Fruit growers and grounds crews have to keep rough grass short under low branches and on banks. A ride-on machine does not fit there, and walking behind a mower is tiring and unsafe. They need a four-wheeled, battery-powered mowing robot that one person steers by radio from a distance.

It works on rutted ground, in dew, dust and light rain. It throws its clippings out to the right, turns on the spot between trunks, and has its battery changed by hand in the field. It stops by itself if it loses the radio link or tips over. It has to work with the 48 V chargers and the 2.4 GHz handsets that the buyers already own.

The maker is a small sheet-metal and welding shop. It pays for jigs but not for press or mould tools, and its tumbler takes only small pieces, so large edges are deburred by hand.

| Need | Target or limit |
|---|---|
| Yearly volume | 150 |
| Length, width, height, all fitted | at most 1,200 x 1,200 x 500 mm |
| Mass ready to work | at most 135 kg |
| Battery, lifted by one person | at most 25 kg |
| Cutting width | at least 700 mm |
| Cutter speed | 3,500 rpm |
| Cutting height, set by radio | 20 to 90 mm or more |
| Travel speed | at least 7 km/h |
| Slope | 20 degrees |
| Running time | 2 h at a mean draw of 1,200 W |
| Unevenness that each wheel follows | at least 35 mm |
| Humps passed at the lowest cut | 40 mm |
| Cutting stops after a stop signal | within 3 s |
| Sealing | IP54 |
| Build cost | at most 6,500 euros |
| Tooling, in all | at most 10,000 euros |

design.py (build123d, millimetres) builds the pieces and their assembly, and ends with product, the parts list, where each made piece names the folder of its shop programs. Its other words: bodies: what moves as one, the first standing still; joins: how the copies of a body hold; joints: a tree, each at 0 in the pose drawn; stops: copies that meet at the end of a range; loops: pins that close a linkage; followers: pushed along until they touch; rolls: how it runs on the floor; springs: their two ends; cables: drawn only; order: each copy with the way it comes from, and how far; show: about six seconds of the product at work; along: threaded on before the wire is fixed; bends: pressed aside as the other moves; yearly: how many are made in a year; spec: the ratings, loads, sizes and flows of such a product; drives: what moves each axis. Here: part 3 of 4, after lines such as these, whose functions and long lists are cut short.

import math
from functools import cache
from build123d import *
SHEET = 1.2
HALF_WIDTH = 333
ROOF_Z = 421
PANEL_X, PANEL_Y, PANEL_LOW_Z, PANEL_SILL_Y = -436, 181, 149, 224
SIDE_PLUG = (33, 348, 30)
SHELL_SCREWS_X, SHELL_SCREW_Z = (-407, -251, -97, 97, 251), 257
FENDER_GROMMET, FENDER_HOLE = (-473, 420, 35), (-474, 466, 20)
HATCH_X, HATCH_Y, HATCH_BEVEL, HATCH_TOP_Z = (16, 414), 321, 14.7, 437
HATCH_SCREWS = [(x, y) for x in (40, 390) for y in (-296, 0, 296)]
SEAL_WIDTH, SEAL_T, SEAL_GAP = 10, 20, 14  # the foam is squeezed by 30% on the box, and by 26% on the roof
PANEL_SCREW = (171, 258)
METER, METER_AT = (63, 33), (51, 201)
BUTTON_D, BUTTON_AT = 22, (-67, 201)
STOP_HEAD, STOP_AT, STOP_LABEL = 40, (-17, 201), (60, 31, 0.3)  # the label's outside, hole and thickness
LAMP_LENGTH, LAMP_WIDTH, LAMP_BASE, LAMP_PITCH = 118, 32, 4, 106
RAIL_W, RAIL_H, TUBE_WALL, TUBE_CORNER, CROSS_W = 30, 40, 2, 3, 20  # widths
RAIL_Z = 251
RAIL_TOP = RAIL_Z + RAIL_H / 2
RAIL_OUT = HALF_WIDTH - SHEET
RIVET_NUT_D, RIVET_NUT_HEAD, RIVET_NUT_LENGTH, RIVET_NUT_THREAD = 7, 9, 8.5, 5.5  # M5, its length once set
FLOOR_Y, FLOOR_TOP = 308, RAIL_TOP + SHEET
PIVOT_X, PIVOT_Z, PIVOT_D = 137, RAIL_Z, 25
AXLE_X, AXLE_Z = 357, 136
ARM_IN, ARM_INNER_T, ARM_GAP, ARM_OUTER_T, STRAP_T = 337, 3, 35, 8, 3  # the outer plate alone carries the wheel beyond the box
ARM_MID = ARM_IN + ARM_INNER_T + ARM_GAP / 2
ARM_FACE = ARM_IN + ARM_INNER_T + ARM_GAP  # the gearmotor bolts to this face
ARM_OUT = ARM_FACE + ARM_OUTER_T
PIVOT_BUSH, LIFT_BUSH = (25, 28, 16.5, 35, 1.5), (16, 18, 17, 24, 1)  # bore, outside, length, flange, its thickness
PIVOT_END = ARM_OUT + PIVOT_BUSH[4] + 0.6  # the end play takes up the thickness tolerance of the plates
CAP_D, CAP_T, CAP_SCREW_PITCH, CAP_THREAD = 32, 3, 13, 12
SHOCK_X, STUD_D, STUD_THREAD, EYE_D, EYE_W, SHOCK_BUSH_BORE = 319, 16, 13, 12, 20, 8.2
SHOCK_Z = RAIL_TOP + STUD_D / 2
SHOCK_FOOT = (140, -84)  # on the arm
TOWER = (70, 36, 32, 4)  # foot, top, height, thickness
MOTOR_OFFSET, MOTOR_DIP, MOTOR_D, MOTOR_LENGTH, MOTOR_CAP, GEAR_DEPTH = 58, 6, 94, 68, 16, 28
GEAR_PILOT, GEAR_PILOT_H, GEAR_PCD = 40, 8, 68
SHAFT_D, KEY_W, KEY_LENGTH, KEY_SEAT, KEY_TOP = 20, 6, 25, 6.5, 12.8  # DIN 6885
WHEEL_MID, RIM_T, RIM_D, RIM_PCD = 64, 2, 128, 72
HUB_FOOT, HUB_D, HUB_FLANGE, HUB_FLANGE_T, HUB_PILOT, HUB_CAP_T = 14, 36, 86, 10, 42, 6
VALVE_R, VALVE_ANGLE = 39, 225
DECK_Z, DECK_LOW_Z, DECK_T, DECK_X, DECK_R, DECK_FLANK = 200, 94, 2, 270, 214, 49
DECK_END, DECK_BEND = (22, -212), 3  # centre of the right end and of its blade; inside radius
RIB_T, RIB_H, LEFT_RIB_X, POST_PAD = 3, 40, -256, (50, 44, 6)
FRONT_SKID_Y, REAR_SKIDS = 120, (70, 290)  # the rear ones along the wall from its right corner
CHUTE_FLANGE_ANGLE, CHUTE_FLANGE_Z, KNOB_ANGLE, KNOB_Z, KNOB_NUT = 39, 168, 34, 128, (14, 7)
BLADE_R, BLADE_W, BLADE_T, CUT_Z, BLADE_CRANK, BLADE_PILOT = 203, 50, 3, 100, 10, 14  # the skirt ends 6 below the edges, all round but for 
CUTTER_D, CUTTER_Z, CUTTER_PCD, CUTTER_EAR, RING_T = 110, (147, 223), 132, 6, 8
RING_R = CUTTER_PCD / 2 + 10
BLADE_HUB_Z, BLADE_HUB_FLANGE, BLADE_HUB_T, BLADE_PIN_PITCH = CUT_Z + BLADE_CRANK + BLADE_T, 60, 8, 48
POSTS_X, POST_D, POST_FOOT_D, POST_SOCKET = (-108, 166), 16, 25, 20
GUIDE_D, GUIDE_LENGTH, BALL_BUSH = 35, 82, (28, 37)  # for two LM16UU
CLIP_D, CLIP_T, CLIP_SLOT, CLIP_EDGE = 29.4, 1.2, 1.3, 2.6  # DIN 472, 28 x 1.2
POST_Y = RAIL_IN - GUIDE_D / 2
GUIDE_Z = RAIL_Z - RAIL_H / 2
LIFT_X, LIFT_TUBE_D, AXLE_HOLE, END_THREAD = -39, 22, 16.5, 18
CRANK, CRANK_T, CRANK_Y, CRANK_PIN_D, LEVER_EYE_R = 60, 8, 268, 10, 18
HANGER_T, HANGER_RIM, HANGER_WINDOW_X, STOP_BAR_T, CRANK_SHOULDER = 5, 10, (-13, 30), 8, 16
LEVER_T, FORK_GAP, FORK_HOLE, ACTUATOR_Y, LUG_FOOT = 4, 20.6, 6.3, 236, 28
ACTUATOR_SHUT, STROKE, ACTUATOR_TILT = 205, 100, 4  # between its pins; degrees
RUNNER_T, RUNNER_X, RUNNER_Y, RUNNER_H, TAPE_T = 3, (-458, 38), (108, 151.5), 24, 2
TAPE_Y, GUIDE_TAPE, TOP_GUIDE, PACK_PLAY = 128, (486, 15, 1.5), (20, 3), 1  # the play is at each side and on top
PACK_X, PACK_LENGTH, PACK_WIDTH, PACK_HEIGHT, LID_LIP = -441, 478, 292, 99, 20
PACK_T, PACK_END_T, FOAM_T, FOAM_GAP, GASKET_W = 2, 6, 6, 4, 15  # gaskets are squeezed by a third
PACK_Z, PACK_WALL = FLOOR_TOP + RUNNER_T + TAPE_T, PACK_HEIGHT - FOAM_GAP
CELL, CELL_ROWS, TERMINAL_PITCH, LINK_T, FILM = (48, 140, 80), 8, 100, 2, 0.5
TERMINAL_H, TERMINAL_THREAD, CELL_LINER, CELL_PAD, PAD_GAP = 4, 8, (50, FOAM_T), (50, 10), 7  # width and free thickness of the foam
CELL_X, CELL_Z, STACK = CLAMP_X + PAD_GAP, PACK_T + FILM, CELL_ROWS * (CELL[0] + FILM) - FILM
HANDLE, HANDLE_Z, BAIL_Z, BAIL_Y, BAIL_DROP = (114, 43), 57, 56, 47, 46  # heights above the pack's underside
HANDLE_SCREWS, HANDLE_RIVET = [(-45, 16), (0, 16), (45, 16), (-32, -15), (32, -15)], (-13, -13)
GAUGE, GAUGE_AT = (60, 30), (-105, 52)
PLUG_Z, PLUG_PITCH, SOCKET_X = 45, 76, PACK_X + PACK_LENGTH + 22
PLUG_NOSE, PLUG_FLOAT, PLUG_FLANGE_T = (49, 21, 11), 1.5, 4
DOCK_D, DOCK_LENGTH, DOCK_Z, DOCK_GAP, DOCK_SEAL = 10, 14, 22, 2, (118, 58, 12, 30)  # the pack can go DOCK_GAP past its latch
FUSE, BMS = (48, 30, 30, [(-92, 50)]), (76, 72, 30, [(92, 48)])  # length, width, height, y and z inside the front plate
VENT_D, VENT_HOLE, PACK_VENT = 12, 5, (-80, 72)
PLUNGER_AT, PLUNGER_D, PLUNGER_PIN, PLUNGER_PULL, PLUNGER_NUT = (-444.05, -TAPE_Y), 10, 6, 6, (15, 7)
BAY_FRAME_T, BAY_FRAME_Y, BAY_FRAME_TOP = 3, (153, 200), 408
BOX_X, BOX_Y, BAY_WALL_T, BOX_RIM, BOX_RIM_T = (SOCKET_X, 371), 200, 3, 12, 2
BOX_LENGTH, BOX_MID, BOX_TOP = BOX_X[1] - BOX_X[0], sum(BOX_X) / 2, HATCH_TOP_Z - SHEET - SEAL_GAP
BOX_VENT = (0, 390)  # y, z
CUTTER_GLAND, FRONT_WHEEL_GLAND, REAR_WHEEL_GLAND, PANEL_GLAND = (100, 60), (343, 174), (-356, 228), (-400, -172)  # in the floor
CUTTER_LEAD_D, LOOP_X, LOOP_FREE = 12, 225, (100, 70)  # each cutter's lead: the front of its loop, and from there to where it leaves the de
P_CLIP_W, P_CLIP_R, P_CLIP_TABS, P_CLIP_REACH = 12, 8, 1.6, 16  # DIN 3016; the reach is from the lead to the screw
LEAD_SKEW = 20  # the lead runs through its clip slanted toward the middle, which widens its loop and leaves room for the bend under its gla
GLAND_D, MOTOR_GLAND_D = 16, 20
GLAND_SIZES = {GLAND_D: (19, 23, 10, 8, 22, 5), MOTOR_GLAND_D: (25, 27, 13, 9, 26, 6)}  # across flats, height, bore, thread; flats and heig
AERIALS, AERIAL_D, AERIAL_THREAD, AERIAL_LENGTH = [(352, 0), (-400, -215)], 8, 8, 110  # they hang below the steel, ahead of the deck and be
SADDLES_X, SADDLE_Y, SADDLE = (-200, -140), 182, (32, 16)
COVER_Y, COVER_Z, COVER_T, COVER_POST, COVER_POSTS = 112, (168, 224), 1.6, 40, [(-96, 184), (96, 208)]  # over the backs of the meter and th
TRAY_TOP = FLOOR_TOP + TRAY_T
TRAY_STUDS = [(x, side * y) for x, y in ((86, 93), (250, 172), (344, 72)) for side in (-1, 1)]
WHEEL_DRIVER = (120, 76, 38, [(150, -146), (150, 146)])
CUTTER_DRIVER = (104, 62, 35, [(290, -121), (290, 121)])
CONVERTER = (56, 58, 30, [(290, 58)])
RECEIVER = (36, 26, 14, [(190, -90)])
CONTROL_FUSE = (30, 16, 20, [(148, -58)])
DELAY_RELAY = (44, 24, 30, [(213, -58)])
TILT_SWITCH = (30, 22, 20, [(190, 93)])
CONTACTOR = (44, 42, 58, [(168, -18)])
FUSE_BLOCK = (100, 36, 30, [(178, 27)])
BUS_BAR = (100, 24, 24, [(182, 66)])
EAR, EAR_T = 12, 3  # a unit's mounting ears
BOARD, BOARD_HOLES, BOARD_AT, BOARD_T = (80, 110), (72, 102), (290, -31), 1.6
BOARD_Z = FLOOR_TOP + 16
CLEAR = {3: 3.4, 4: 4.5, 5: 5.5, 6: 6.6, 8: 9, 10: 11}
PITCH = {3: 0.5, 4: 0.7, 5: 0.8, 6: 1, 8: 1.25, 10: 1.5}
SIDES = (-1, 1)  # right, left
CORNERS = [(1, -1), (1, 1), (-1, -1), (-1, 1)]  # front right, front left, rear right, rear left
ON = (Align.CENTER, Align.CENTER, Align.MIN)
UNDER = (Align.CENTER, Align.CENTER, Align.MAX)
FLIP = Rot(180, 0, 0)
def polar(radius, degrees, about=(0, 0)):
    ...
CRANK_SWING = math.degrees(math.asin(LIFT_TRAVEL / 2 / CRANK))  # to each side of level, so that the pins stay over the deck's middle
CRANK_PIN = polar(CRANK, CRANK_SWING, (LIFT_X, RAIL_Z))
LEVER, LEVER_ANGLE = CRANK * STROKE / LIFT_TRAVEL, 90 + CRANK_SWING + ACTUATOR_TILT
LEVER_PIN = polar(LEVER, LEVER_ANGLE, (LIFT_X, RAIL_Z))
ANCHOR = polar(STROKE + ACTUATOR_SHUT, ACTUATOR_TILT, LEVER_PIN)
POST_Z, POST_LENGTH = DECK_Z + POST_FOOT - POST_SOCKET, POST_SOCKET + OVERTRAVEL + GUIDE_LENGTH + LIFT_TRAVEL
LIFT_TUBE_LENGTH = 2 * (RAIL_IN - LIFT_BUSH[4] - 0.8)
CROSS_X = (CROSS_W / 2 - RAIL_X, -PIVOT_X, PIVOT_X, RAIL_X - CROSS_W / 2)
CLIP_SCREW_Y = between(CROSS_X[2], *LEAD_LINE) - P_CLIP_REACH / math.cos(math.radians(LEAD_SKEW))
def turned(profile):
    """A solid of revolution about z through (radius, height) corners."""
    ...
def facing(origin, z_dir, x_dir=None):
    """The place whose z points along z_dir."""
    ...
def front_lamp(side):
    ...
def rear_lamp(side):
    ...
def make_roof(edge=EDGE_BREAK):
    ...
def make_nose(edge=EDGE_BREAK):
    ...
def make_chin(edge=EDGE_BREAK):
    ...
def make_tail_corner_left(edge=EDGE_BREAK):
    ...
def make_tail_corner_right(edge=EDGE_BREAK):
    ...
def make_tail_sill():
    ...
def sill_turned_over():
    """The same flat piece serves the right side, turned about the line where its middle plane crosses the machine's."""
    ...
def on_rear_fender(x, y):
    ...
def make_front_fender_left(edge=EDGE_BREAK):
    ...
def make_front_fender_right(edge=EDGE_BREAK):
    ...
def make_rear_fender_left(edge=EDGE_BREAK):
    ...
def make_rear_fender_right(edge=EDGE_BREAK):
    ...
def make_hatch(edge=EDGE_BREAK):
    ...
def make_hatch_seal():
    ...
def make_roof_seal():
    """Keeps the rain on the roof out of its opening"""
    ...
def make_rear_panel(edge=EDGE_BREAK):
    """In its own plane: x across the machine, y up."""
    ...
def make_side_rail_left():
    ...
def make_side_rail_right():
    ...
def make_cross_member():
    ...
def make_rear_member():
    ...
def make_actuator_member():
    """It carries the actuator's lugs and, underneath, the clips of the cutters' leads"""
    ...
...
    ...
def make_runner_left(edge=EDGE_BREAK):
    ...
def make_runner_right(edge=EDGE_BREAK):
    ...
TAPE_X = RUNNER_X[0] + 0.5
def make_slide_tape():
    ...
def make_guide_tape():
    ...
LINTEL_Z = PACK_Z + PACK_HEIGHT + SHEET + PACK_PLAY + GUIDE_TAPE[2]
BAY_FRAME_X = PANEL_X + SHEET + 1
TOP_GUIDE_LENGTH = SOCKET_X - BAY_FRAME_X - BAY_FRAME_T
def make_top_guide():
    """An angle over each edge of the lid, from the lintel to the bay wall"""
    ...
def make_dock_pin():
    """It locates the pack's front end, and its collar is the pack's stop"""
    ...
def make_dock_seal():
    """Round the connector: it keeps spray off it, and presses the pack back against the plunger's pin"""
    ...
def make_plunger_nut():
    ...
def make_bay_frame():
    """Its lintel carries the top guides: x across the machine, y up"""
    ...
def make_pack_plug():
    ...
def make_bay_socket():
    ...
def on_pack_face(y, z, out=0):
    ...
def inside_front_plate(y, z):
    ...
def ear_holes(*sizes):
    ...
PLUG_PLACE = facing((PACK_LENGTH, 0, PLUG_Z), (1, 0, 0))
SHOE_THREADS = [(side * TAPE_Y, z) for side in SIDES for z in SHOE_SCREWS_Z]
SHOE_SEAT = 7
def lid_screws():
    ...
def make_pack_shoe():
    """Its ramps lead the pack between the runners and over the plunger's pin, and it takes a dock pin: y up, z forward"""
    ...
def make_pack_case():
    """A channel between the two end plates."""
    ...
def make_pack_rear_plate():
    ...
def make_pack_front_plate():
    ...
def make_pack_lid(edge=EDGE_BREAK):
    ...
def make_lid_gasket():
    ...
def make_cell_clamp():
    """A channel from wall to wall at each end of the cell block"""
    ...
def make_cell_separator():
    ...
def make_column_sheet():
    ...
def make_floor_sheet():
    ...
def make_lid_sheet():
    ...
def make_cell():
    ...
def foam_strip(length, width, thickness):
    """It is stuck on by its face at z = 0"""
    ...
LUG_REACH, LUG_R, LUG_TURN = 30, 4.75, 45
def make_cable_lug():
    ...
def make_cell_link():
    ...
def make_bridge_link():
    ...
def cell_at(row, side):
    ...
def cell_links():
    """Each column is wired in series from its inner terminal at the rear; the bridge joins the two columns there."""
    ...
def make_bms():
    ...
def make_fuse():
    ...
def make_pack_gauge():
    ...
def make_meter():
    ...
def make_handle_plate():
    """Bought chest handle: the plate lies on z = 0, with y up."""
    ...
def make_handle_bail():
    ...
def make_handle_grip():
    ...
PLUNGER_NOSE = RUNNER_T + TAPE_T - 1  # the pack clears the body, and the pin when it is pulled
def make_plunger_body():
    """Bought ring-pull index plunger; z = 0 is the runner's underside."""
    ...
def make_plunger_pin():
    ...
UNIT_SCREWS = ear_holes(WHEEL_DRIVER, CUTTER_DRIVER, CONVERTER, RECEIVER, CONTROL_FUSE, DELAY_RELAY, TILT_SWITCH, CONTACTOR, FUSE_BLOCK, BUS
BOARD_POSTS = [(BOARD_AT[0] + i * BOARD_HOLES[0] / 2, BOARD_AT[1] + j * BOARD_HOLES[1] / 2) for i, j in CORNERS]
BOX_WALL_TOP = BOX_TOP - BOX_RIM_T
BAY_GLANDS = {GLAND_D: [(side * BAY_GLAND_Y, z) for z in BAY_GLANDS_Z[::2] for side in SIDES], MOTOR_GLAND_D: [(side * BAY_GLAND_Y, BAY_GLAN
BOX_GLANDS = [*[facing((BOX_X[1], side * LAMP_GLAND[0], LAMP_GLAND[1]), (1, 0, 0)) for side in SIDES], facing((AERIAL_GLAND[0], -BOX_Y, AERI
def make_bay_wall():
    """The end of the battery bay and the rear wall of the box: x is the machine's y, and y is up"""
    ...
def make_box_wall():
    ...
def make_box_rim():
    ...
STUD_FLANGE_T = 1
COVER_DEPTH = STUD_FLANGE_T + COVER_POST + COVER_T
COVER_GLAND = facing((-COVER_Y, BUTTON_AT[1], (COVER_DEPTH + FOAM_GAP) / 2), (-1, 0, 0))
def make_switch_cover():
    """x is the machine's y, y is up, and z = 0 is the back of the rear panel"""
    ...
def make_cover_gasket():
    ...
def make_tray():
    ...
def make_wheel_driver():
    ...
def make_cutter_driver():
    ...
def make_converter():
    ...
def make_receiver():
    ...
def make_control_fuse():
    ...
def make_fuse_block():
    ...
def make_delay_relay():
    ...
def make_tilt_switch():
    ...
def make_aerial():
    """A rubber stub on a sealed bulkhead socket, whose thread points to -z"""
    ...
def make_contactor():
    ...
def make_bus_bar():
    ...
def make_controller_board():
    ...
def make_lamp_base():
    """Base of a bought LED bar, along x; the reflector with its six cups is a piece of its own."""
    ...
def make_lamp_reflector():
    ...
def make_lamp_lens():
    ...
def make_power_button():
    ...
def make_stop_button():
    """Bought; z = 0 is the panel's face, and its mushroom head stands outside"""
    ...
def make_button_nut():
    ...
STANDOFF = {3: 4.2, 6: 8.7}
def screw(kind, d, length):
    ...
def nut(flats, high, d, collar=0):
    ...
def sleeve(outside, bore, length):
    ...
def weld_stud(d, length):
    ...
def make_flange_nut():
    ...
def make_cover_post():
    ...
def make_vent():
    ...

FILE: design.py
def make_cable_saddle():
    """Stuck to the floor; the cables run through it along x."""
    width, height = SADDLE
    with BuildPart() as saddle:
        Box(width, width, 1.5, align=ON)
        with BuildSketch(Plane.YZ), Locations((0, height / 2)):
            RectangleRounded(width, height, 3)
            RectangleRounded(width - 3, height - 3, 1.5, mode=Mode.SUBTRACT)
        extrude(amount=5, both=True)
    return saddle.part

def make_cable_clip():
    """A rubber-lined P-clip, closed: its tabs lie on z = 0 round the screw, and the lead runs along y"""
    with BuildPart() as clip:
        with BuildSketch():
            with Locations(((P_CLIP_REACH - P_CLIP_W / 2) / 2, 0)):
                Rectangle(P_CLIP_REACH + P_CLIP_W / 2, P_CLIP_W)
            Circle(CLEAR[5] / 2, mode=Mode.SUBTRACT)
        extrude(amount=P_CLIP_TABS)
        fillet(clip.edges().filter_by(Axis.Z).group_by(Axis.X)[0], 3)
        with Locations(Location((P_CLIP_REACH, 0, P_CLIP_R), (90, 0, 0))):
            Cylinder(P_CLIP_R, P_CLIP_W)
            Cylinder(CUTTER_LEAD_D / 2, P_CLIP_W, mode=Mode.SUBTRACT)
    return clip.part


def make_rivet_nut():
    """Its countersunk head lies flush with the tube's face at z = 0; the collar that setting raises behind the wall is left out"""
    r, head, end, neck = RIVET_NUT_D / 2, RIVET_NUT_HEAD / 2, -RIVET_NUT_LENGTH, RIVET_NUT_THREAD - RIVET_NUT_LENGTH
    return turned([(2.8, 0), (head, 0), (r, r - head), (r, end + 0.4), (r - 0.4, end), (2.5, end), (2.5, neck), (2.8, neck)])


def make_blade_bolt():
    with BuildPart() as bolt:
        with BuildSketch():
            RegularPolygon(8, 6, major_radius=False)
        extrude(amount=6.4)
        add(turned(solid_profile([(4.4, -25), (5, -24.4), (5, 0)])))
    return bolt.part


def make_crank_pin():
    """ISO 7379 shoulder screw 10 x 16, M8: z = 0 is the end of its shoulder."""
    r, top = CRANK_PIN_D / 2 - 0.02, CRANK_SHOULDER + 7
    with BuildPart() as pin:
        add(turned(solid_profile([(3.4, -13), (4, -12.4), (4, 0), (r, 0), (r, CRANK_SHOULDER), (8, CRANK_SHOULDER), (8, top - 0.7), (7.3, top)])))
        with BuildSketch(Plane.XY.offset(top)):
            RegularPolygon(2.5, 6, major_radius=False)
        extrude(amount=-4, mode=Mode.SUBTRACT)
    return pin.part


def make_drive_pin():
    """ISO 8746 grooved pin 6 x 12, which hangs from its head."""
    with BuildPart() as pin:
        with BuildSketch(Plane.XZ):
            with BuildLine():
                Polyline((0, 3.6), (0, -12), (2.4, -12), (3, -10.2), (3, 0), (5.25, 0))
                TangentArc((0, 3.6), (5.25, 0), tangent=(1, 0))
            make_face()
        revolve(axis=Axis.Z)
    return pin.part


def make_key():
    with BuildPart() as key:
        with BuildSketch():
            SlotOverall(KEY_LENGTH, KEY_W)
        extrude(amount=KEY_W)
        chamfer(key.faces().sort_by(Axis.Z)[0].edges() + key.faces().sort_by(Axis.Z)[-1].edges(), 0.3)
    return key.part


def flanged_bush(bore, outside, length, flange, thickness):
    r, end = bore / 2 + 0.02, thickness - length  # the bore as it is once pressed in
    return turned([(r, end + 0.3), (r + 0.3, end), (outside / 2 - 0.5, end), (outside / 2, end + 0.8), (outside / 2, 0), (flange / 2, 0), (flange / 2, thickness), (r + 0.3, thickness), (r, thickness - 0.3)])


def make_ball_bush():
    """LM16UU, sealed at both ends."""
    outside, length = BALL_BUSH
    with BuildPart() as bush:
        add(turned(bored_profile(weld_nut_profile(outside, length), POST_D + 0.04, 1)))
    return bush.part


def make_circlip():
    r, band, lug, gap = CLIP_D / 2, 2.9, 4.8, 5.4
    with BuildPart() as clip:
        with BuildSketch():
            Circle(r)
            with Locations((0, -0.2 * band)):
                Circle(r - 0.8 * band, mode=Mode.SUBTRACT)  # it thins toward its lugs
            with Locations([polar(r - lug / 2 - 0.1, side * 24 - 90) for side in SIDES]):
                Circle(lug / 2)
                Circle(1, mode=Mode.SUBTRACT)
            Rectangle(gap, 2 * r, align=(Align.CENTER, Align.MAX), mode=Mode.SUBTRACT)
        extrude(amount=CLIP_T)
    return clip.part


def grommet(hole, bore, outside, lip):
    r, rim = hole / 2, outside / 2
    with BuildPart(mode=Mode.PRIVATE) as ring:
        add(turned([(bore / 2, lip), (rim, lip), (rim, 0), (r, 0), (r, -SHEET), (rim, -SHEET), (rim, -SHEET - lip), (bore / 2, -SHEET - lip)]))
        rims = ring.edges().filter_by(GeomType.CIRCLE).group_by(Axis.Z)
        fillet(rims[0] + rims[-1], 0.4 * lip)
    return ring.part


def cable_gland(d):
    """Body, seal and dome nut, tightened; the entry thread points to -z."""
    flats, height, bore, entry, _, _ = GLAND_SIZES[d]
    r, dome = d / 2, flats / 2 - 0.5
    with BuildPart(mode=Mode.PRIVATE) as gland:
        add(turned([(0, -entry), (r - 0.7, -entry), (r, 0.7 - entry), (r, 7), (dome, 7), (dome, height - 6), (dome - 1, height - 2), (bore / 2 + 1.2, height), (0, height)]))
        for low, high in ((0, 5), (7, height - 8)):
            with BuildSketch(Plane.XY.offset(low)):
                RegularPolygon(flats / 2, 6, major_radius=False)
            extrude(amount=high - low)
        Hole(bore / 2, height)
    return gland.part


def make_side_plug():
    """A blind grommet, with a cross scored in its membrane."""
    r, membrane = SIDE_PLUG[2] / 2, 10
    with BuildPart() as plug:
        add(turned([(0, 0.5), (membrane, 0.5), (membrane + 1, 2), (r + 1.5, 2), (r + 2.5, 1), (r + 2.5, 0), (r, 0), (r, -SHEET), (r + 2.5, -SHEET), (r + 1.5, -SHEET - 2),
                    (membrane + 1, -SHEET - 2), (membrane, -1), (0, -1)]))
        with Locations((0, 0, 0.5)), PolarLocations(0, 2, 45, 180):
            Box(2 * membrane - 1, 0.8, 1, align=UNDER, mode=Mode.SUBTRACT)
    return plug.part


def make_star_knob():
    with BuildPart() as knob:
        with BuildSketch(Plane.XY.offset(10)) as star:
            Circle(16)
            with PolarLocations(18, 7):
                Circle(4.8, mode=Mode.SUBTRACT)
            fillet(star.vertices(), 2)
        extrude(amount=11)
        with Locations((0, 0, -8)):
            Sphere(29, mode=Mode.INTERSECT)
        add(turned(solid_profile([(2.4, -12), (3, -11.4), (3, 0), (6, 0), (6, 10)])))
    return knob.part


# ---------------------------------------------------------------- Places

def arm_plane(corner, y):
    """The arm's own plane at that distance from the middle: x outward, y up."""
    end, side = corner
    return facing((end * PIVOT_X, side * y, PIVOT_Z), (0, -end, 0), (end, 0, 0))


def across(x, y, z, side, way=1):
    """At that distance from the middle on that side, with z pointing outward (way 1) or inward."""
    return facing((x, side * y, z), (0, way * side, 0))


def on_axle(corner, z=0):
    end, side = corner
    outward, down = polar(1, MOTOR_DIP)
    return facing((end * AXLE_X, side * (ARM_FACE + z), AXLE_Z), (0, side, 0), (end * outward, 0, -down))


def on_wheel(corner, z=0):
    end, side = corner
    return across(end * AXLE_X, ARM_FACE + z, AXLE_Z, side) * Rot(0, 0, WHEEL_TURN[end])


def shock_ends(corner):
    end, side = corner
    return Vector(end * SHOCK_X, side * ARM_MID, SHOCK_Z), Vector(end * (PIVOT_X + SHOCK_FOOT[0]), side * ARM_MID, PIVOT_Z + SHOCK_FOOT[1])


def on_shock(corner):
    top, foot = shock_ends(corner)
    return facing(top, top - foot, Vector(0, 1, 0).cross(top - foot))


def at_shock_foot(corner, y, way=1):
    foot = shock_ends(corner)[1]
    return across(foot.X, y, foot.Z, corner[1], way)


def on_cutter(side):
    return Pos(*cutter_at(side)) * Rot(0, 0, BLADE_TURN[side])


def bridge_place(side):
    beside = Vector(cutter_at(-1)) + SPINDLES.cross(Vector(0, 0, side)) * (RING_R + RIB_T / 2)
    return Plane(beside + SPINDLES * ((sum(RIBS_Y) / 2 - beside.Y) / SPINDLES.Y) + Vector(0, 0, RIB_Z), SPINDLES, (0, 0, 1)).location


def on_lift_tube(y, angle):
    return facing((LIFT_X, y, RAIL_Z), (0, -1, 0)) * Rot(0, 0, angle)


def on_panel(y, z, out=0):
    return facing((PANEL_X - out, y, z), (-1, 0, 0), (0, -1, 0))


def on_tray(size):
    return [Pos(x, y, TRAY_TOP) for x, y in size[3]]


WHEEL_TURN, BLADE_TURN, CUTTER_TURN = {1: 20, -1: -12}, {-1: 25, 1: 100}, -90  # the leads of both cutter motors point forward
POSTS = [(POSTS_X[end > 0], side * POST_Y) for end, side in CORNERS]
LAMPS = [(front_lamp if end > 0 else rear_lamp)(side) for end, side in CORNERS]
BEHIND_PANEL, BAY_WALL = (facing((x, 0, 0), (1, 0, 0)) for x in (PANEL_X + SHEET, BOX_X[0]))
GLANDS = {d: [(Pos(x, y, RAIL_TOP) * FLIP, SHEET) for x, y in FLOOR_GLANDS[d]] + [(facing((BOX_X[0], y, z), (-1, 0, 0)), BAY_WALL_T) for y, z in BAY_GLANDS[d]] for d in GLAND_SIZES}
GLANDS[MOTOR_GLAND_D][:2] = [(Pos(x, y, FLOOR_TOP), SHEET) for x, y in both_places(CUTTER_GLAND)]  # dome up, which leaves the leads room to bend over the deck
GLANDS[GLAND_D] += [(place, SHEET) for place in BOX_GLANDS] + [(BEHIND_PANEL * COVER_GLAND, COVER_T)]  # each with the thickness of its wall
RIB_Z, PAD_Z = DECK_Z - DECK_T - RIB_H / 2, DECK_Z - DECK_T - POST_PAD[2]
SKIDS = ([Pos(DECK_X, side * FRONT_SKID_Y) for side in SIDES]
         + [Plane(Vector(REAR_CORNER) + REAR_WALL.cross(Vector(0, 0, 1)) * along, REAR_WALL, (0, 0, 1)).location for along in REAR_SKIDS])
GUIDE_TAPES = ([facing((TAPE_X, side * (RUNNER_Y[1] - RUNNER_T), FLOOR_TOP + RUNNER_H - GUIDE_TAPE[1] / 2 - 0.5), (0, -side, 0)) for side in SIDES]
               + [Pos(BAY_FRAME_X + BAY_FRAME_T, side * (PACK_WIDTH - TOP_GUIDE[0]) / 2, LINTEL_Z) * FLIP for side in SIDES])
PACK = Pos(PACK_X, 0, PACK_Z)
HANDLE_PLACE = PACK * on_pack_face(0, HANDLE_Z)
SOCKET_PLACE = facing((SOCKET_X, 0, PACK_Z + PLUG_Z), (-1, 0, 0))
PLUNGER_PLACE = Pos(*PLUNGER_AT, FLOOR_TOP)
ROD_WAY = Vector(LEVER_PIN[0] - ANCHOR[0], 0, LEVER_PIN[1] - ANCHOR[1]).normalized()
ACTUATOR = facing((ANCHOR[0], ACTUATOR_Y, ANCHOR[1]), ROD_WAY, ROD_WAY.cross(Vector(0, 1, 0)))
HANGER_Y = CRANK_Y + CRANK_T + CRANK_SHOULDER / 2
FORK_PINS, FORK_HALF = [(ANCHOR, 1), (LEVER_PIN, -1)], FORK_GAP / 2 + LEVER_T  # each with the side of its bolt's head
CELL_TOP, CELLS_MID, CELLS_HALF_Z = CELL_Z + CELL[2] + TERMINAL_H, CELL_X + STACK / 2, CELL_Z + CELL[2] / 2
CLAMPS = [Pos(CELLS_MID + end * (STACK / 2 + PAD_GAP), 0, PACK_T) * Rot(0, 0, 90 - end * 90) for end in SIDES]
TERMINALS = [(x, y + end * TERMINAL_PITCH / 2) for side in SIDES for x, y in (cell_at(row, side) for row in range(CELL_ROWS)) for end in SIDES]
POLES = [(cell_at(CELL_ROWS - 1, side)[0], side * (CELL[1] + FILM - TERMINAL_PITCH) / 2) for side in SIDES]
SHELL_SCREWS = [across(x, HALF_WIDTH, SHELL_SCREW_Z, side) for side in SIDES for x in SHELL_SCREWS_X]
PANEL_SCREWS = [on_panel(side * PANEL_SCREW[0], PANEL_SCREW[1]) for side in SIDES]
CABLE_CLIPS = [facing((CROSS_X[2], side * CLIP_SCREW_Y, GUIDE_Z), (0, 0, -1), polar(1, side * (90 - LEAD_SKEW))) for side in SIDES]
RIVET_NUT_PLACES = [place * Pos(0, 0, -SHEET) for place in SHELL_SCREWS + PANEL_SCREWS] + CABLE_CLIPS


if __name__ == "__main__":
    cross_member, tower, rivet_nut, cable_clip = make_cross_member(), make_shock_tower(), make_rivet_nut(), make_cable_clip()
    stub, stud, guide, post, tape, sill = make_pivot_stub(), make_shock_stud(), make_guide_tube(), make_guide_post(), make_slide_tape(), make_tail_sill()
    outer_plate, inner_plate, back_a, back_b, belly = make_arm_outer_plate(), make_arm_inner_plate(), make_arm_back_a(), make_arm_back_b(), make_arm_belly()
    boss, cap, shock_bush = make_arm_boss(), make_pivot_cap(), make_shock_bush()
    shock_body, shock_rod, shock_spring = make_shock_body(), make_shock_rod(), make_shock_spring()
    gear_case, gear_shaft, key, hub, hub_cap = make_gearmotor_case(), make_gearmotor_shaft(), make_key(), make_wheel_hub(), make_hub_cap()
    inner_rim, outer_rim, valve, tyre = make_inner_rim(), make_outer_rim(), make_valve(), make_tyre()
    ring, cutter_motor, cutter_shaft, blade_hub, blade = make_motor_ring(), make_cutter_motor(), make_cutter_shaft(), make_blade_hub(), make_blade()
    blade_bolt, drive_pin, knob, knob_nut, hanger = make_blade_bolt(), make_drive_pin(), make_star_knob(), make_knob_nut(), make_hanger()
    crank, crank_pin, lever, lug, stop_bar = make_lift_crank(), make_crank_pin(), make_lift_lever(), make_actuator_lug(), make_stop_bar()
    cell, cell_link, clamp, cable_lug = make_cell(), make_cell_link(), make_cell_clamp(), make_cable_lug()
    liner, pad, separator = foam_strip(STACK - 8, *CELL_LINER), foam_strip(2 * CELL[1] - 10, *CELL_PAD), make_cell_separator()
    guide_tape, top_guide, dock_pin, shoe, aerial = make_guide_tape(), make_top_guide(), make_dock_pin(), make_pack_shoe(), make_aerial()
    bridge_rib, post_pad, skid, post_foot, ball_bush, circlip = make_bridge_rib(), make_post_pad(), make_skid(), make_post_foot(), make_ball_bush(), make_circlip()
    wheel_driver, cutter_driver, vent, saddle = make_wheel_driver(), make_cutter_driver(), make_vent(), make_cable_saddle()
    plunger_nut, cover_post, cover_stud, tray_stud, flange_nut = make_plunger_nut(), make_cover_post(), weld_stud(4, 8), weld_stud(5, 12), make_flange_nut()
    lamp_base, lamp_reflector, lamp_lens = make_lamp_base(), make_lamp_reflector(), make_lamp_lens()
    pivot_bush, lift_bush = flanged_bush(*PIVOT_BUSH), flanged_bush(*LIFT_BUSH)
    glands, gland_nuts = {d: cable_gland(d) for d in GLAND_SIZES}, {d: nut(*sizes[-2:], d) for d, sizes in GLAND_SIZES.items()}
    fender_grommet, aerial_nut = grommet(FENDER_GROMMET[2], 28, 42, 2.2), nut(11, 3, AERIAL_D)
    lock_nut_8, lock_nut_6, lock_nut_4, jam_nut = nut(13, 6.8, 8, 2.4), nut(10, 5.2, 6, 1.8), nut(7, 3.2, 4, 1.8), nut(13, 4, 8)
    sealing_washer, washer_6, washer_8, washer_10 = sleeve(9, 4.1, 1), sleeve(18, 6.4, 1.6), sleeve(24, 8.4, 2), sleeve(30, 10.5, 2.5)

    assembly = Compound(children=[
        Pos(0, RAIL_OUT - RAIL_W / 2, RAIL_Z) * make_side_rail_left(),  # Left side rail-1
        Pos(0, RAIL_W / 2 - RAIL_OUT, RAIL_Z) * make_side_rail_right(),  # Right side rail-1
        Pos(CROSS_X[0], 0, RAIL_Z) * make_rear_member(),  # Rear member-1
        *[Pos(x, 0, RAIL_Z) * cross_member for x in CROSS_X[1::2]],  # Cross member
        Pos(CROSS_X[2], 0, RAIL_Z) * make_actuator_member(),  # Actuator member-1
        *[place * rivet_nut for place in RIVET_NUT_PLACES],  # Rivet nut
        *[across(end * PIVOT_X, RAIL_OUT, PIVOT_Z, side) * stub for end, side in CORNERS],  # Pivot stub
        *[across(end * SHOCK_X, ARM_MID, SHOCK_Z, side) * stud for end, side in CORNERS],  # Shock stud
        *[facing((end * SHOCK_X, side * (RAIL_OUT - TUBE_CORNER - TOWER[3] / 2), RAIL_TOP), (0, -1, 0)) * tower for end, side in CORNERS],  # Shock tower
        *[Pos(x, y, GUIDE_Z) * guide for x, y in POSTS],  # Guide tube
        Location() * make_floor(),  # Floor-1
        Pos(0, 0, FLOOR_TOP) * make_runner_left(),  # Left runner-1
        Pos(0, 0, FLOOR_TOP) * make_runner_right(),  # Right runner-1
        *[Pos(TAPE_X, side * TAPE_Y, FLOOR_TOP + RUNNER_T) * tape for side in SIDES],  # Slide tape
        *[place * guide_tape for place in GUIDE_TAPES],  # Guide tape
        *[Pos(PLUNGER_AT[0], -side * PLUNGER_AT[1], FLOOR_TOP - PLUNGER_NUT[1]) * plunger_nut for side in SIDES],  # Plunger nut
        facing((BAY_FRAME_X, 0, 0), (1, 0, 0)) * make_bay_frame(),  # Bay frame-1
        *[Pos(SOCKET_X - TOP_GUIDE_LENGTH / 2, side * PACK_WIDTH / 2, LINTEL_Z) * Rot(0, 0, 90 + side * 90) * top_guide for side in SIDES],  # Top guide
        BAY_WALL * make_bay_wall(),  # Bay wall-1
        *[facing((SOCKET_X, side * TAPE_Y, PACK_Z + DOCK_Z), (-1, 0, 0)) * dock_pin for side in SIDES],  # Dock pin
        SOCKET_PLACE * make_dock_seal(),  # Dock seal-1
        Location() * make_box_wall(),  # Box wall-1
        Pos(BOX_MID, 0, BOX_WALL_TOP) * make_box_rim(),  # Box rim-1
        BAY_WALL * Pos(*BOX_VENT) * FLIP * vent,  # Box vent-1
        SOCKET_PLACE * make_bay_socket(),  # Bay socket-1
        *[SOCKET_PLACE * Pos(side * PLUG_PITCH / 2, 0, PLUG_FLANGE_T) * sealing_washer for side in SIDES],  # Socket washer
        *[SOCKET_PLACE * Pos(side * PLUG_PITCH / 2, 0, PLUG_FLANGE_T + 1) * screw("ISO4762", 4, 14) for side in SIDES],  # Socket screw
        *[SOCKET_PLACE * Pos(side * PLUG_PITCH / 2, 0, -BAY_WALL_T) * FLIP * lock_nut_4 for side in SIDES],  # Socket nut
        *[facing((CROSS_X[2] + CROSS_W / 2, lever_y(side), RAIL_TOP), (0, -1, 0)) * lug for side in SIDES],  # Actuator lug
        *[place * glands[GLAND_D] for place, _ in GLANDS[GLAND_D]],  # Cable gland
        *[place * Pos(0, 0, -wall) * FLIP * gland_nuts[GLAND_D] for place, wall in GLANDS[GLAND_D]],  # Gland nut
        *[place * glands[MOTOR_GLAND_D] for place, _ in GLANDS[MOTOR_GLAND_D]],  # Motor gland
        *[place * Pos(0, 0, -wall) * FLIP * gland_nuts[MOTOR_GLAND_D] for place, wall in GLANDS[MOTOR_GLAND_D]],  # Motor gland nut
        *[Pos(x, y, RAIL_TOP) * FLIP * aerial for x, y in AERIALS],  # Aerial
        *[Pos(x, y, FLOOR_TOP) * aerial_nut for x, y in AERIALS],  # Aerial nut
        *[Pos(x, side * SADDLE_Y, FLOOR_TOP) * saddle for x in SADDLES_X for side in SIDES],  # Cable saddle
        *[place * cable_clip for place in CABLE_CLIPS],  # Cable clip
        *[place * Pos(0, 0, P_CLIP_TABS) * screw("ISO4762", 5, 12) for place in CABLE_CLIPS],  # Clip screw, thread lock
        PLUNGER_PLACE * make_plunger_body(),  # Plunger body-1
        PLUNGER_PLACE * make_plunger_pin(),  # Plunger pin-1

        Location() * make_roof(),  # Roof-1
        Location() * make_nose(),  # Nose-1
        Location() * make_chin(),  # Chin-1
        Location() * make_tail_corner_left(),  # Left tail corner-1
        Location() * make_tail_corner_right(),  # Right tail corner-1
        *[place * sill for place in (sill_turned_over(), Location())],  # Tail sill
        Location() * make_front_fender_left(),  # Front left fender-1
        Location() * make_front_fender_right(),  # Front right fender-1
        Location() * make_rear_fender_left(),  # Rear left fender-1
        Location() * make_rear_fender_right(),  # Rear right fender-1
        *[place * screw("ISO7380", 5, 12) for place in SHELL_SCREWS],  # Shell screw, thread lock
        *[on_rear_fender(FENDER_GROMMET[0], side * FENDER_GROMMET[1]) * fender_grommet for side in SIDES],  # Fender grommet
        across(SIDE_PLUG[0], HALF_WIDTH, SIDE_PLUG[1], -1) * make_side_plug(),  # Side plug-1
        *[place * lamp_base for place in LAMPS],  # Lamp base
        *[place * lamp_reflector for place in LAMPS],  # Lamp reflector
        *[place * lamp_lens for place in LAMPS],  # Lamp lens
        *[place * Pos(end * LAMP_PITCH / 2, 0, LAMP_BASE) * screw("TAPPING", 2.9, 9.5) for place in LAMPS for end in SIDES],  # Lamp screw
        *[Pos(x, y, ROOF_Z - SHEET) * sleeve(STANDOFF[6], 6, 16) for x, y in HATCH_SCREWS],  # Hatch standoff
        Pos(BOX_MID, 0, HATCH_TOP_Z - SHEET - SEAL_T) * make_hatch_seal(),  # Hatch seal-1
        Pos(BOX_MID, 0, HATCH_TOP_Z - SHEET - SEAL_T) * make_roof_seal(),  # Roof seal-1
        Location() * make_hatch(),  # Hatch-1
        *[Pos(x, y, HATCH_TOP_Z) * screw("ISO4762", 6, 12) for x, y in HATCH_SCREWS],  # Hatch screw, nylon patch
        facing((PANEL_X, 0, 0), (1, 0, 0)) * make_rear_panel(),  # Rear panel-1
        *[place * screw("ISO4762", 5, 12) for place in PANEL_SCREWS],  # Panel screw, thread lock
        on_panel(*METER_AT) * make_meter(),  # Battery meter-1
        on_panel(*BUTTON_AT) * make_power_button(),  # Power button-1
        on_panel(*BUTTON_AT, -SHEET - 3) * make_button_nut(),  # Button nut-1
        on_panel(*STOP_AT) * sleeve(*STOP_LABEL),  # Stop label-1
        on_panel(*STOP_AT) * make_stop_button(),  # Stop button-1
        on_panel(*STOP_AT, -SHEET - 3) * make_button_nut(),  # Stop button nut-1
        *[BEHIND_PANEL * Pos(y, z) * cover_stud for y, z in COVER_POSTS],  # Cover stud
        *[BEHIND_PANEL * Pos(y, z, STUD_FLANGE_T) * cover_post for y, z in COVER_POSTS],  # Cover post
        BEHIND_PANEL * Pos(0, sum(COVER_Z) / 2) * make_cover_gasket(),  # Cover gasket-1
        BEHIND_PANEL * make_switch_cover(),  # Switch cover-1
        *[BEHIND_PANEL * Pos(y, z, COVER_DEPTH) * sealing_washer for y, z in COVER_POSTS],  # Cover washer
        *[BEHIND_PANEL * Pos(y, z, COVER_DEPTH + 1) * screw("ISO7045", 4, 8) for y, z in COVER_POSTS],  # Cover screw, thread lock

        *[arm_plane(c, ARM_FACE + ARM_OUTER_T / 2) * outer_plate for c in CORNERS],  # Arm outer plate
        *[arm_plane(c, ARM_IN + ARM_INNER_T / 2) * inner_plate for c in CORNERS],  # Arm inner plate
        *[arm_plane(c, ARM_MID) * back_a for c in CORNERS if c[0] != c[1]],  # Arm back A
        *[arm_plane(c, ARM_MID) * back_b for c in CORNERS if c[0] == c[1]],  # Arm back B
        *[arm_plane(c, ARM_MID) * belly for c in CORNERS],  # Arm belly
        *[across(end * PIVOT_X, ARM_IN, PIVOT_Z, side) * boss for end, side in CORNERS],  # Arm boss
        *[across(end * PIVOT_X, y, PIVOT_Z, side, way) * pivot_bush for end, side in CORNERS for y, way in ((ARM_IN, -1), (ARM_OUT, 1))],  # Pivot bush
        *[across(end * PIVOT_X, PIVOT_END, PIVOT_Z, side) * cap for end, side in CORNERS],  # Pivot cap
        *[across(end * PIVOT_X + k * CAP_SCREW_PITCH / 2, PIVOT_END + CAP_T, PIVOT_Z, side) * screw("ISO4762", 5, 12) for end, side in CORNERS for k in SIDES],  # Cap screw, thread lock
        *[on_shock(c) * shock_body for c in CORNERS],  # Shock body

        *[on_shock(c) * shock_rod for c in CORNERS],  # Shock rod
        *[on_shock(c) * shock_spring for c in CORNERS],  # Shock spring
        *[across(end * SHOCK_X, ARM_MID + stud_profile()[-1][1], SHOCK_Z, side) * washer_6 for end, side in CORNERS],  # Shock washer
        *[across(end * SHOCK_X, ARM_MID + stud_profile()[-1][1] + 1.6, SHOCK_Z, side) * screw("ISO4762", 6, 12) for end, side in CORNERS],  # Shock screw, thread lock
        *[at_shock_foot(c, ARM_MID, way) * shock_bush for c in CORNERS for way in SIDES],  # Shock bush
        *[at_shock_foot(c, ARM_OUT) * screw("ISO7380", 8, 60) for c in CORNERS],  # Shock bolt
        *[at_shock_foot(c, ARM_IN, -1) * lock_nut_8 for c in CORNERS],  # Shock nut

        *[on_axle(c) * gear_case for c in CORNERS],  # Wheel gearmotor
        *[on_axle(c, ARM_OUTER_T) * Pos(*polar(GEAR_PCD / 2, 45 + 90 * k)) * screw("ISO4762", 6, 20) for c in CORNERS for k in range(4)],  # Gearmotor screw, thread lock
        *[on_wheel(c) * gear_shaft for c in CORNERS],  # Gearmotor shaft
        *[on_wheel(c) * key_seat(WHEEL_KEY_Z) * key for c in CORNERS],  # Wheel key
        *[on_wheel(c) * hub for c in CORNERS],  # Wheel hub
        *[on_wheel(c, WHEEL_MID + RIM_T) * hub_cap for c in CORNERS],  # Hub cap
        *[on_wheel(c, WHEEL_MID + RIM_T + HUB_CAP_T) * screw("ISO10642", 8, 20) for c in CORNERS],  # Hub screw, thread lock
        *[on_wheel(c, WHEEL_MID) * FLIP * inner_rim for c in CORNERS],  # Inner rim
        *[on_wheel(c, WHEEL_MID) * outer_rim for c in CORNERS],  # Outer rim
        *[on_wheel(c, WHEEL_MID) * tyre for c in CORNERS],  # Tyre
        *[on_wheel(c, WHEEL_MID) * Pos(*polar(VALVE_R, VALVE_ANGLE)) * valve for c in CORNERS],  # Valve
        *[on_wheel(c, WHEEL_MID + RIM_T) * Pos(*polar(RIM_PCD / 2, 90 * k)) * screw("ISO4762", 8, 12) for c in CORNERS for k in range(4)],  # Rim screw, thread lock

        Location() * make_deck_top(),  # Deck top-1
        Location() * make_skirt_left(),  # Left skirt-1
        Location() * make_skirt_right(),  # Right skirt-1
        *[Pos(*cutter_at(side), DECK_Z - DECK_T - RING_T) * ring for side in SIDES],  # Motor ring
        Pos(DECK_END[0], RIBS_Y[0], RIB_Z) * make_right_rib(),  # Right rib-1
        Pos(LEFT_RIB_X + LEFT_RIB / 2, RIBS_Y[1], RIB_Z) * make_left_rib(),  # Left rib-1
        *[bridge_place(side) * bridge_rib for side in SIDES],  # Bridge rib
        *[Pos(x, y, PAD_Z) * post_pad for x, y in POSTS],  # Post pad
        *[place * skid for place in SKIDS],  # Skid
        *[Pos(sum(STOP_BAR_X) / 2, side * HANGER_Y, DECK_Z + STOP_BAR_H / 2) * stop_bar for side in SIDES],  # Stop bar
        *[facing((0, side * HANGER_Y, DECK_Z + STOP_BAR_H), (0, -1, 0)) * hanger for side in SIDES],  # Hanger
        *[knob_place(end, DECK_R - DECK_T - KNOB_NUT[1] - 0.12) * knob_nut for end in SIDES],  # Knob nut
        Location() * make_chute_flange(),  # Chute flange-1
        Location() * make_chute(),  # Chute-1
        *[knob_place(end, DECK_R + DECK_T) * knob for end in SIDES],  # Star knob, nylon patch
        *[Pos(*cutter_at(side)) * Rot(0, 0, CUTTER_TURN) * cutter_motor for side in SIDES],  # Cutter motor
        *[Pos(*polar(CUTTER_PCD / 2, 45 + 90 * k, cutter_at(side)), DECK_Z + CUTTER_EAR) * screw("ISO4762", 6, 16) for side in SIDES for k in range(4)],  # Cutter screw, thread lock
        *[on_cutter(side) * cutter_shaft for side in SIDES],  # Cutter shaft
        *[on_cutter(side) * key_seat(CUTTER_KEY_Z) * key for side in SIDES],  # Cutter key
        *[on_cutter(side) * blade_hub for side in SIDES],  # Blade hub
        *[on_cutter(side) * Pos(0, k * BLADE_PIN_PITCH / 2, BLADE_HUB_Z + BLADE_HUB_T) * drive_pin for side in SIDES for k in SIDES],  # Drive pin
        *[on_cutter(side) * Rot(0, 0, 90) * blade for side in SIDES],  # Blade
        *[on_cutter(side) * Pos(0, 0, BLADE_HUB_Z - BLADE_T) * FLIP * washer_10 for side in SIDES],  # Blade washer
        *[on_cutter(side) * Pos(0, 0, BLADE_HUB_Z - BLADE_T - 2.5) * FLIP * blade_bolt for side in SIDES],  # Blade bolt, thread lock

        *[Pos(x, y, POST_Z) * post for x, y in POSTS],  # Guide post
        *[Pos(x, y, DECK_Z) * post_foot for x, y in POSTS],  # Post foot
        *[Pos(x, y, PAD_Z) * FLIP * washer_8 for x, y in POSTS],  # Post washer
        *[Pos(x, y, PAD_Z - 2) * FLIP * screw("ISO4762", 8, 30) for x, y in POSTS],  # Post screw, thread lock
        *[Pos(x, y, POST_Z + POST_LENGTH) * washer_8 for x, y in POSTS],  # Stop washer
        *[Pos(x, y, POST_Z + POST_LENGTH + 2) * screw("ISO7380", 8, 16) for x, y in POSTS],  # Stop screw, thread lock
        *[Pos(x, y, GUIDE_Z + GUIDE_LENGTH / 2 - below) * ball_bush for x, y in POSTS for below in (BALL_BUSH[1], 0)],  # Guide bush
        *[Pos(x, y, GUIDE_Z + z) * circlip for x, y in POSTS for z in (CLIP_EDGE + CLIP_SLOT - CLIP_T, GUIDE_LENGTH - CLIP_EDGE - CLIP_SLOT)],  # Guide circlip
        on_lift_tube(0, 0) * make_lift_axle(),  # Lift axle-1
        *[across(LIFT_X, RAIL_OUT, RAIL_Z, side) * washer_8 for side in SIDES],  # Axle washer
        *[across(LIFT_X, RAIL_OUT + 2, RAIL_Z, side) * screw("ISO7380", 8, 16) for side in SIDES],  # Axle screw, thread lock
        on_lift_tube(0, 0) * make_lift_tube(),  # Lift tube-1
        *[across(LIFT_X, LIFT_TUBE_LENGTH / 2, RAIL_Z, side) * lift_bush for side in SIDES],  # Lift bush
        *[on_lift_tube(side * (CRANK_Y + CRANK_T / 2), CRANK_SWING) * crank for side in SIDES],  # Lift crank
        *[across(CRANK_PIN[0], CRANK_Y + CRANK_T, CRANK_PIN[1], side) * crank_pin for side in SIDES],  # Crank pin
        *[across(CRANK_PIN[0], CRANK_Y, CRANK_PIN[1], side, -1) * jam_nut for side in SIDES],  # Jam nut
        *[on_lift_tube(lever_y(side), LEVER_ANGLE) * lever for side in SIDES],  # Lift lever
        ACTUATOR * make_actuator_housing(),  # Lift actuator-1
        ACTUATOR * Pos(0, 0, STROKE) * make_actuator_rod(),  # Actuator rod-1
        *[across(x, ACTUATOR_Y + head * FORK_HALF, z, 1, head) * screw("ISO4762", 6, 40) for (x, z), head in FORK_PINS],  # Actuator bolt
        *[across(x, ACTUATOR_Y - head * FORK_HALF, z, 1, -head) * lock_nut_6 for (x, z), head in FORK_PINS],  # Actuator nut

        PACK * make_pack_case(),  # Pack case-1
        PACK * facing((0, 0, 0), (1, 0, 0)) * make_pack_rear_plate(),  # Pack rear plate-1
        PACK * facing((PACK_LENGTH - PACK_END_T, 0, 0), (1, 0, 0)) * make_pack_front_plate(),  # Pack front plate-1
        PACK * facing((PACK_LENGTH, *PACK_VENT), (1, 0, 0)) * vent,  # Pack vent-1
        *[PACK * facing((PACK_LENGTH, side * TAPE_Y, 0), (1, 0, 0)) * shoe for side in SIDES],  # Pack shoe
        *[PACK * facing((PACK_LENGTH + SHOE_SEAT, y, z), (1, 0, 0)) * screw("ISO4762", 4, 12) for y, z in SHOE_THREADS],  # Shoe screw, thread lock
        PACK * make_pack_lid(),  # Pack lid-1
        PACK * Pos(PACK_LENGTH / 2, 0, PACK_HEIGHT - FOAM_T) * make_lid_gasket(),  # Lid gasket-1
        PACK * Pos(PACK_LENGTH / 2, 0, PACK_HEIGHT - FILM / 2) * make_lid_sheet(),  # Lid sheet-1
        *[PACK * place * screw("ISO7045", 4, 8) for place in lid_screws()],  # Lid screw, thread lock
        *[PACK * place * clamp for place in CLAMPS],  # Cell clamp
        PACK * Pos(CELLS_MID, 0, CELL_Z - FILM / 2) * make_floor_sheet(),  # Floor sheet-1
        PACK * facing((CELLS_MID, 0, CELLS_HALF_Z), (0, 1, 0)) * make_column_sheet(),  # Column sheet-1
        *[PACK * facing((*cell_at(row + 0.5, side), CELLS_HALF_Z), (1, 0, 0)) * separator for side in SIDES for row in range(CELL_ROWS - 1)],  # Cell separator
        *[PACK * Pos(*cell_at(row, side), CELL_Z) * cell for side in SIDES for row in range(CELL_ROWS)],  # Cell
        *[PACK * Pos(x, y, CELL_TOP) * cell_link for x, y in cell_links()],  # Cell link
        PACK * Pos(cell_at(0, 0)[0], 0, CELL_TOP) * Rot(0, 0, 90) * make_bridge_link(),  # Bridge link-1
        *[PACK * Pos(x, y, CELL_TOP) * Rot(0, 0, side * LUG_TURN) * cable_lug for side, (x, y) in zip(SIDES, POLES)],  # Cable lug
        *[PACK * Pos(x, y, CELL_TOP + LINK_T) * screw("ISO7380", 5, 8) for x, y in TERMINALS],  # Terminal screw, thread lock
        *[PACK * facing((CELLS_MID, side * (PACK_WIDTH / 2 - PACK_T), CELLS_HALF_Z), (0, side, 0)) * liner for side in SIDES],  # Cell liner
        *[PACK * place * facing((0, 0, CELL[2] / 2), (1, 0, 0)) * pad for place in CLAMPS],  # Cell pad
        PACK * inside_front_plate(*BMS[3][0]) * make_bms(),  # Battery management unit-1
        PACK * inside_front_plate(*FUSE[3][0]) * make_fuse(),  # Main fuse-1
        *[PACK * inside_front_plate(y, z) * Pos(0, 0, EAR_T) * screw("ISO4762", 4, 8) for y, z in ear_holes(FUSE, BMS)],  # Pack unit screw, thread lock
        PACK * PLUG_PLACE * make_pack_plug(),  # Pack plug-1
        *[PACK * PLUG_PLACE * Pos(side * PLUG_PITCH / 2, 0, PLUG_FLANGE_T) * screw("ISO7045", 4, 10) for side in SIDES],  # Plug screw, thread lock
        PACK * on_pack_face(*GAUGE_AT) * make_pack_gauge(),  # Pack gauge-1
        HANDLE_PLACE * make_handle_plate(),  # Handle plate-1
        HANDLE_PLACE * make_handle_bail(),  # Handle bail-1
        HANDLE_PLACE * make_handle_grip(),  # Handle grip-1
        *[HANDLE_PLACE * Pos(x, y, 1.5) * screw("ISO7045", 4, 8) for x, y in HANDLE_SCREWS],  # Handle screw, thread lock

        *[Pos(x, y, FLOOR_TOP) * tray_stud for x, y in TRAY_STUDS],  # Tray stud
        Pos(0, 0, FLOOR_TOP) * make_tray(),  # Electronics tray-1
        *[Pos(x, y, TRAY_TOP) * flange_nut for x, y in TRAY_STUDS],  # Tray nut
        *[place * wheel_driver for place in on_tray(WHEEL_DRIVER)],  # Wheel driver
        *[place * cutter_driver for place in on_tray(CUTTER_DRIVER)],  # Cutter driver
        on_tray(CONVERTER)[0] * make_converter(),  # Converter-1
        on_tray(RECEIVER)[0] * make_receiver(),  # Radio receiver-1
        on_tray(CONTROL_FUSE)[0] * make_control_fuse(),  # Control fuse-1
        on_tray(DELAY_RELAY)[0] * make_delay_relay(),  # Delay relay-1
        on_tray(TILT_SWITCH)[0] * make_tilt_switch(),  # Tilt switch-1
        on_tray(CONTACTOR)[0] * make_contactor(),  # Contactor-1
        on_tray(FUSE_BLOCK)[0] * make_fuse_block(),  # Fuse block-1
        on_tray(BUS_BAR)[0] * make_bus_bar(),  # Bus bar-1
        *[Pos(x, y, TRAY_TOP + EAR_T) * screw("ISO4762", 4, 8) for x, y in UNIT_SCREWS],  # Unit screw, nylon patch
        *[Pos(x, y, FLOOR_TOP) * sleeve(STANDOFF[3], 3, BOARD_Z - FLOOR_TOP) for x, y in BOARD_POSTS],  # Board standoff
        Pos(*BOARD_AT, BOARD_Z) * make_controller_board(),  # Controller board-1
        *[Pos(x, y, BOARD_Z + BOARD_T) * screw("ISO4762", 3, 6) for x, y in BOARD_POSTS],  # Board screw, nylon patch
    ])


# ---------------------------------------------------------------- The product

SILVER, BLACK, ORANGE = "#b4b2ae paint", "black paint", "#e85410 paint"
S235, S355, DC01, SS304, AL5052 = "mild steel S235", "structural steel S355", "steel DC01", "stainless steel 304", "aluminium 5052-H32"
EACH = range(1, 5)


def made(folder, material, finish, **more):
    return {"folder": folder, "material": material, "finish": finish, **more}


def bought(name, material, finish, grams, **more):
    return {"bought": name, "material": material, "finish": finish, "grams": grams, **more}


def standard(name, finish="stainless steel"):
    return {"bought": name, "finish": finish}


def thread(d, start, end, male=False, pitch=None):
    return {"male": male, "d": d, "pitch": pitch or PITCH[d], "from": list(start), "to": list(end)}


def copies(name, first, last=None):
    return [f"{name}-{k}" for k in range(first, (last or first) + 1)]


def share(name, k, count):
    """The copies of the k-th of several like assemblies."""
    return copies(name, count * (k - 1) + 1, count * k)


GEARMOTOR = "brushless gear motor 48 V 350 W, 19 N m at 157 rpm, two spur stages, Hall encoder, holding brake 2 N m on the rotor, sealed ball bearings"
CUTTER = "brushless mower motor 48 V 1000 W 3500 rpm, Hall encoder, sealed ball bearings"
SHOCK_UNIT = "coil-over shock absorber 135 mm, stroke 30, spring 18 N/mm, free length 91, with bushed eyes"
ACTUATOR_UNIT = "electric linear actuator 12 V, 1500 N, 6 mm/s, stroke 100, IP54, with end switches and potentiometer"
WHEEL_UNIT = "pneumatic wheel 4.10/3.50-4, diamond tread, with inner tube and four-bolt split rim"
LAMP_UNIT = "LED bar 12 V 6 W, six lamps, sealed"
HANDLE_UNIT = "folding chest handle 114 mm, sprung, with rubber grip"
PLUNGER_UNIT = "ring-pull index plunger M10x1, pin 6, travel 6"
BUTTON_UNIT = "sealed stainless push button switch 22 mm, latching, two poles, 48 V 5 A, with nut"
STOP_UNIT = "emergency stop button 22 mm, red 40 mm head, latching, twist to release, two positively opening break contacts 48 V 1 A, IP65, 30 deep, with nut"
GLAND_UNIT = "nylon cable gland M16 x 1.5 with seal and locknut, IP68, for cable of 5 to 10"
MOTOR_GLAND_UNIT = "nylon cable gland M20 x 1.5 with seal and locknut, IP68, for cable of 7 to 13"
AERIAL_UNIT = "2.4 GHz rubber dipole aerial 110 mm, bulkhead mount M8 x 1 with seal and nut, IP67"
VENT_UNIT = bought("self-adhesive membrane vent 12 mm, IP67", "membrane on a ring of adhesive tape", "white plastic", 0.1)
SEALING_WASHER = bought("bonded sealing washer M4, 4.1 x 9 x 1, with nitrile lip", "stainless steel 304", "stainless steel", 0.4)
KEY_UNIT = bought("parallel key DIN6885 A 6 x 6 x 25, steel C45", "steel C45", "bright steel", 6.7)
WASHER_8 = bought("large or penny washer ISO7093 M8, 24 x 2, zinc steel", "mild steel", "zinc steel", 6.2)

# Foam is drawn at its free thickness, into what squeezes it: the hatch's seals from 20 to 14, the gaskets and liners from 6 to 4, the pads from 10 to 7, the dock seal from 30 to 22
PIECES = {
    "Left side rail": made("side_rail_left", S235, BLACK),
    "Right side rail": made("side_rail_right", S235, BLACK),
    "Rear member": made("rear_member", S235, BLACK),
    "Cross member": made("cross_member", S235, BLACK),
    "Actuator member": made("actuator_member", S235, BLACK),
    "Rivet nut": bought("blind rivet nut M5, countersunk head, sheet 1.5-3, steel", "zinc steel", "zinc steel", 1.5,
                        threads=[thread(5, (0, 0, RIVET_NUT_THREAD - RIVET_NUT_LENGTH), (0, 0, -RIVET_NUT_LENGTH))]),
    "Pivot stub": made("pivot_stub", SS304, BLACK),
    "Shock stud": made("shock_stud", SS304, BLACK),
    "Shock tower": made("shock_tower", S235, BLACK),
    "Guide tube": made("guide_tube", S235, BLACK),
    "Floor": made("floor", DC01, BLACK),
    "Left runner": made("runner_left", S235, BLACK),
    "Right runner": made("runner_right", S235, BLACK),
    "Slide tape": bought("self-adhesive UHMW slide tape 25 x 2", "adhesive tape", "black plastic", 23),
    "Guide tape": bought("self-adhesive UHMW slide tape 15 x 1.5", "adhesive tape", "black plastic", 10),
    "Plunger nut": made("plunger_nut", S235, BLACK),
    "Bay frame": made("bay_frame", S355, BLACK),
    "Top guide": made("top_guide", S235, BLACK),
    "Bay wall": made("bay_wall", S235, BLACK),
    "Dock pin": made("dock_pin", SS304, BLACK),
    "Dock seal": bought("self-adhesive EPDM foam seal 12 x 30", "foam", "black rubber", 14),
    "Box wall": made("box_wall", DC01, BLACK),
    "Box rim": made("box_rim", S235, BLACK),
    "Box vent": VENT_UNIT,
    "Bay socket": bought("drawer connector socket 200 A (350 A for 10 s) 60 V, two poles, keyed, contacts floating by 1.5, with sealed flange", "PBT-GF30 V0", "black plastic", 70),
    "Socket washer": SEALING_WASHER,
    "Socket screw": standard("ISO4762 M4x14"),
    "Socket nut": standard("ISO10511 M4"),
    "Cable saddle": bought("self-adhesive cable saddle 32 x 32", "pa66", "black plastic", 3),
    "Cable clip": bought("P-clip DIN 3016 for cable of 12, band 12 wide, M5, with EPDM liner", "stainless steel 304", "stainless steel", 7),
    "Clip screw, thread lock": standard("ISO4762 M5x12"),
    "Actuator lug": made("actuator_lug", S235, BLACK),
    "Cable gland": bought(GLAND_UNIT, "pa6", "black plastic", 6.4, threads=[thread(GLAND_D, (0, 0, 0), (0, 0, -8), True, 1.5)]),
    "Gland nut": bought(GLAND_UNIT, "pa6", "black plastic", 1.3, threads=[thread(GLAND_D, (0, 0, 0), (0, 0, 5), False, 1.5)]),
    "Motor gland": bought(MOTOR_GLAND_UNIT, "pa6", "black plastic", 12.8, threads=[thread(MOTOR_GLAND_D, (0, 0, 0), (0, 0, -9), True, 1.5)]),
    "Motor gland nut": bought(MOTOR_GLAND_UNIT, "pa6", "black plastic", 2, threads=[thread(MOTOR_GLAND_D, (0, 0, 0), (0, 0, 6), False, 1.5)]),
    "Aerial": bought(AERIAL_UNIT, "TPU and nickel brass", "black plastic", 18, threads=[thread(AERIAL_D, (0, 0, 0), (0, 0, -AERIAL_THREAD), True, 1)]),
    "Aerial nut": bought(AERIAL_UNIT, "nickel brass", "nickel", 1.4, threads=[thread(AERIAL_D, (0, 0, 0), (0, 0, 3), False, 1)]),
    "Plunger body": bought(PLUNGER_UNIT, "stainless steel 303", "stainless steel", 8, threads=[thread(PLUNGER_D, (0, 0, -PLUNGER_NUT[1]), (0, 0, PLUNGER_NOSE), True, 1)]),
    "Plunger pin": bought(PLUNGER_UNIT, "stainless steel 303", "stainless steel", 7),

    "Roof": made("roof", DC01, SILVER),
    "Nose": made("nose", DC01, SILVER),
    "Chin": made("chin", DC01, SILVER),
    "Left tail corner": made("tail_corner_left", DC01, SILVER),
    "Right tail corner": made("tail_corner_right", DC01, SILVER),
    "Tail sill": made("tail_sill", DC01, SILVER),
    "Front left fender": made("front_fender_left", DC01, SILVER),
    "Front right fender": made("front_fender_right", DC01, SILVER),
    "Rear left fender": made("rear_fender_left", DC01, SILVER),
    "Rear right fender": made("rear_fender_right", DC01, SILVER),
    "Shell screw, thread lock": standard("ISO7380 M5x12", "black zinc flake"),
    "Fender grommet": bought("rubber grommet for a 35 mm hole, 35 x 28, 1.2 mm panel", "rubber EPDM", "black rubber", 5.3, flexible=True),
    "Side plug": bought("blind rubber grommet for a 30 mm hole, 1.2 mm panel", "rubber EPDM", "black rubber", 3.6, flexible=True),
    "Lamp base": bought(LAMP_UNIT, "aluminium", BLACK, 40),
    "Lamp reflector": bought(LAMP_UNIT, "PC", "chrome", 7),
    "Lamp lens": bought(LAMP_UNIT, "PC", "clear", 10),
    "Lamp screw": standard("TAPPING 2.9x9.5"),
    "Hatch standoff": standard("STANDOFF M6x16", "zinc steel"),
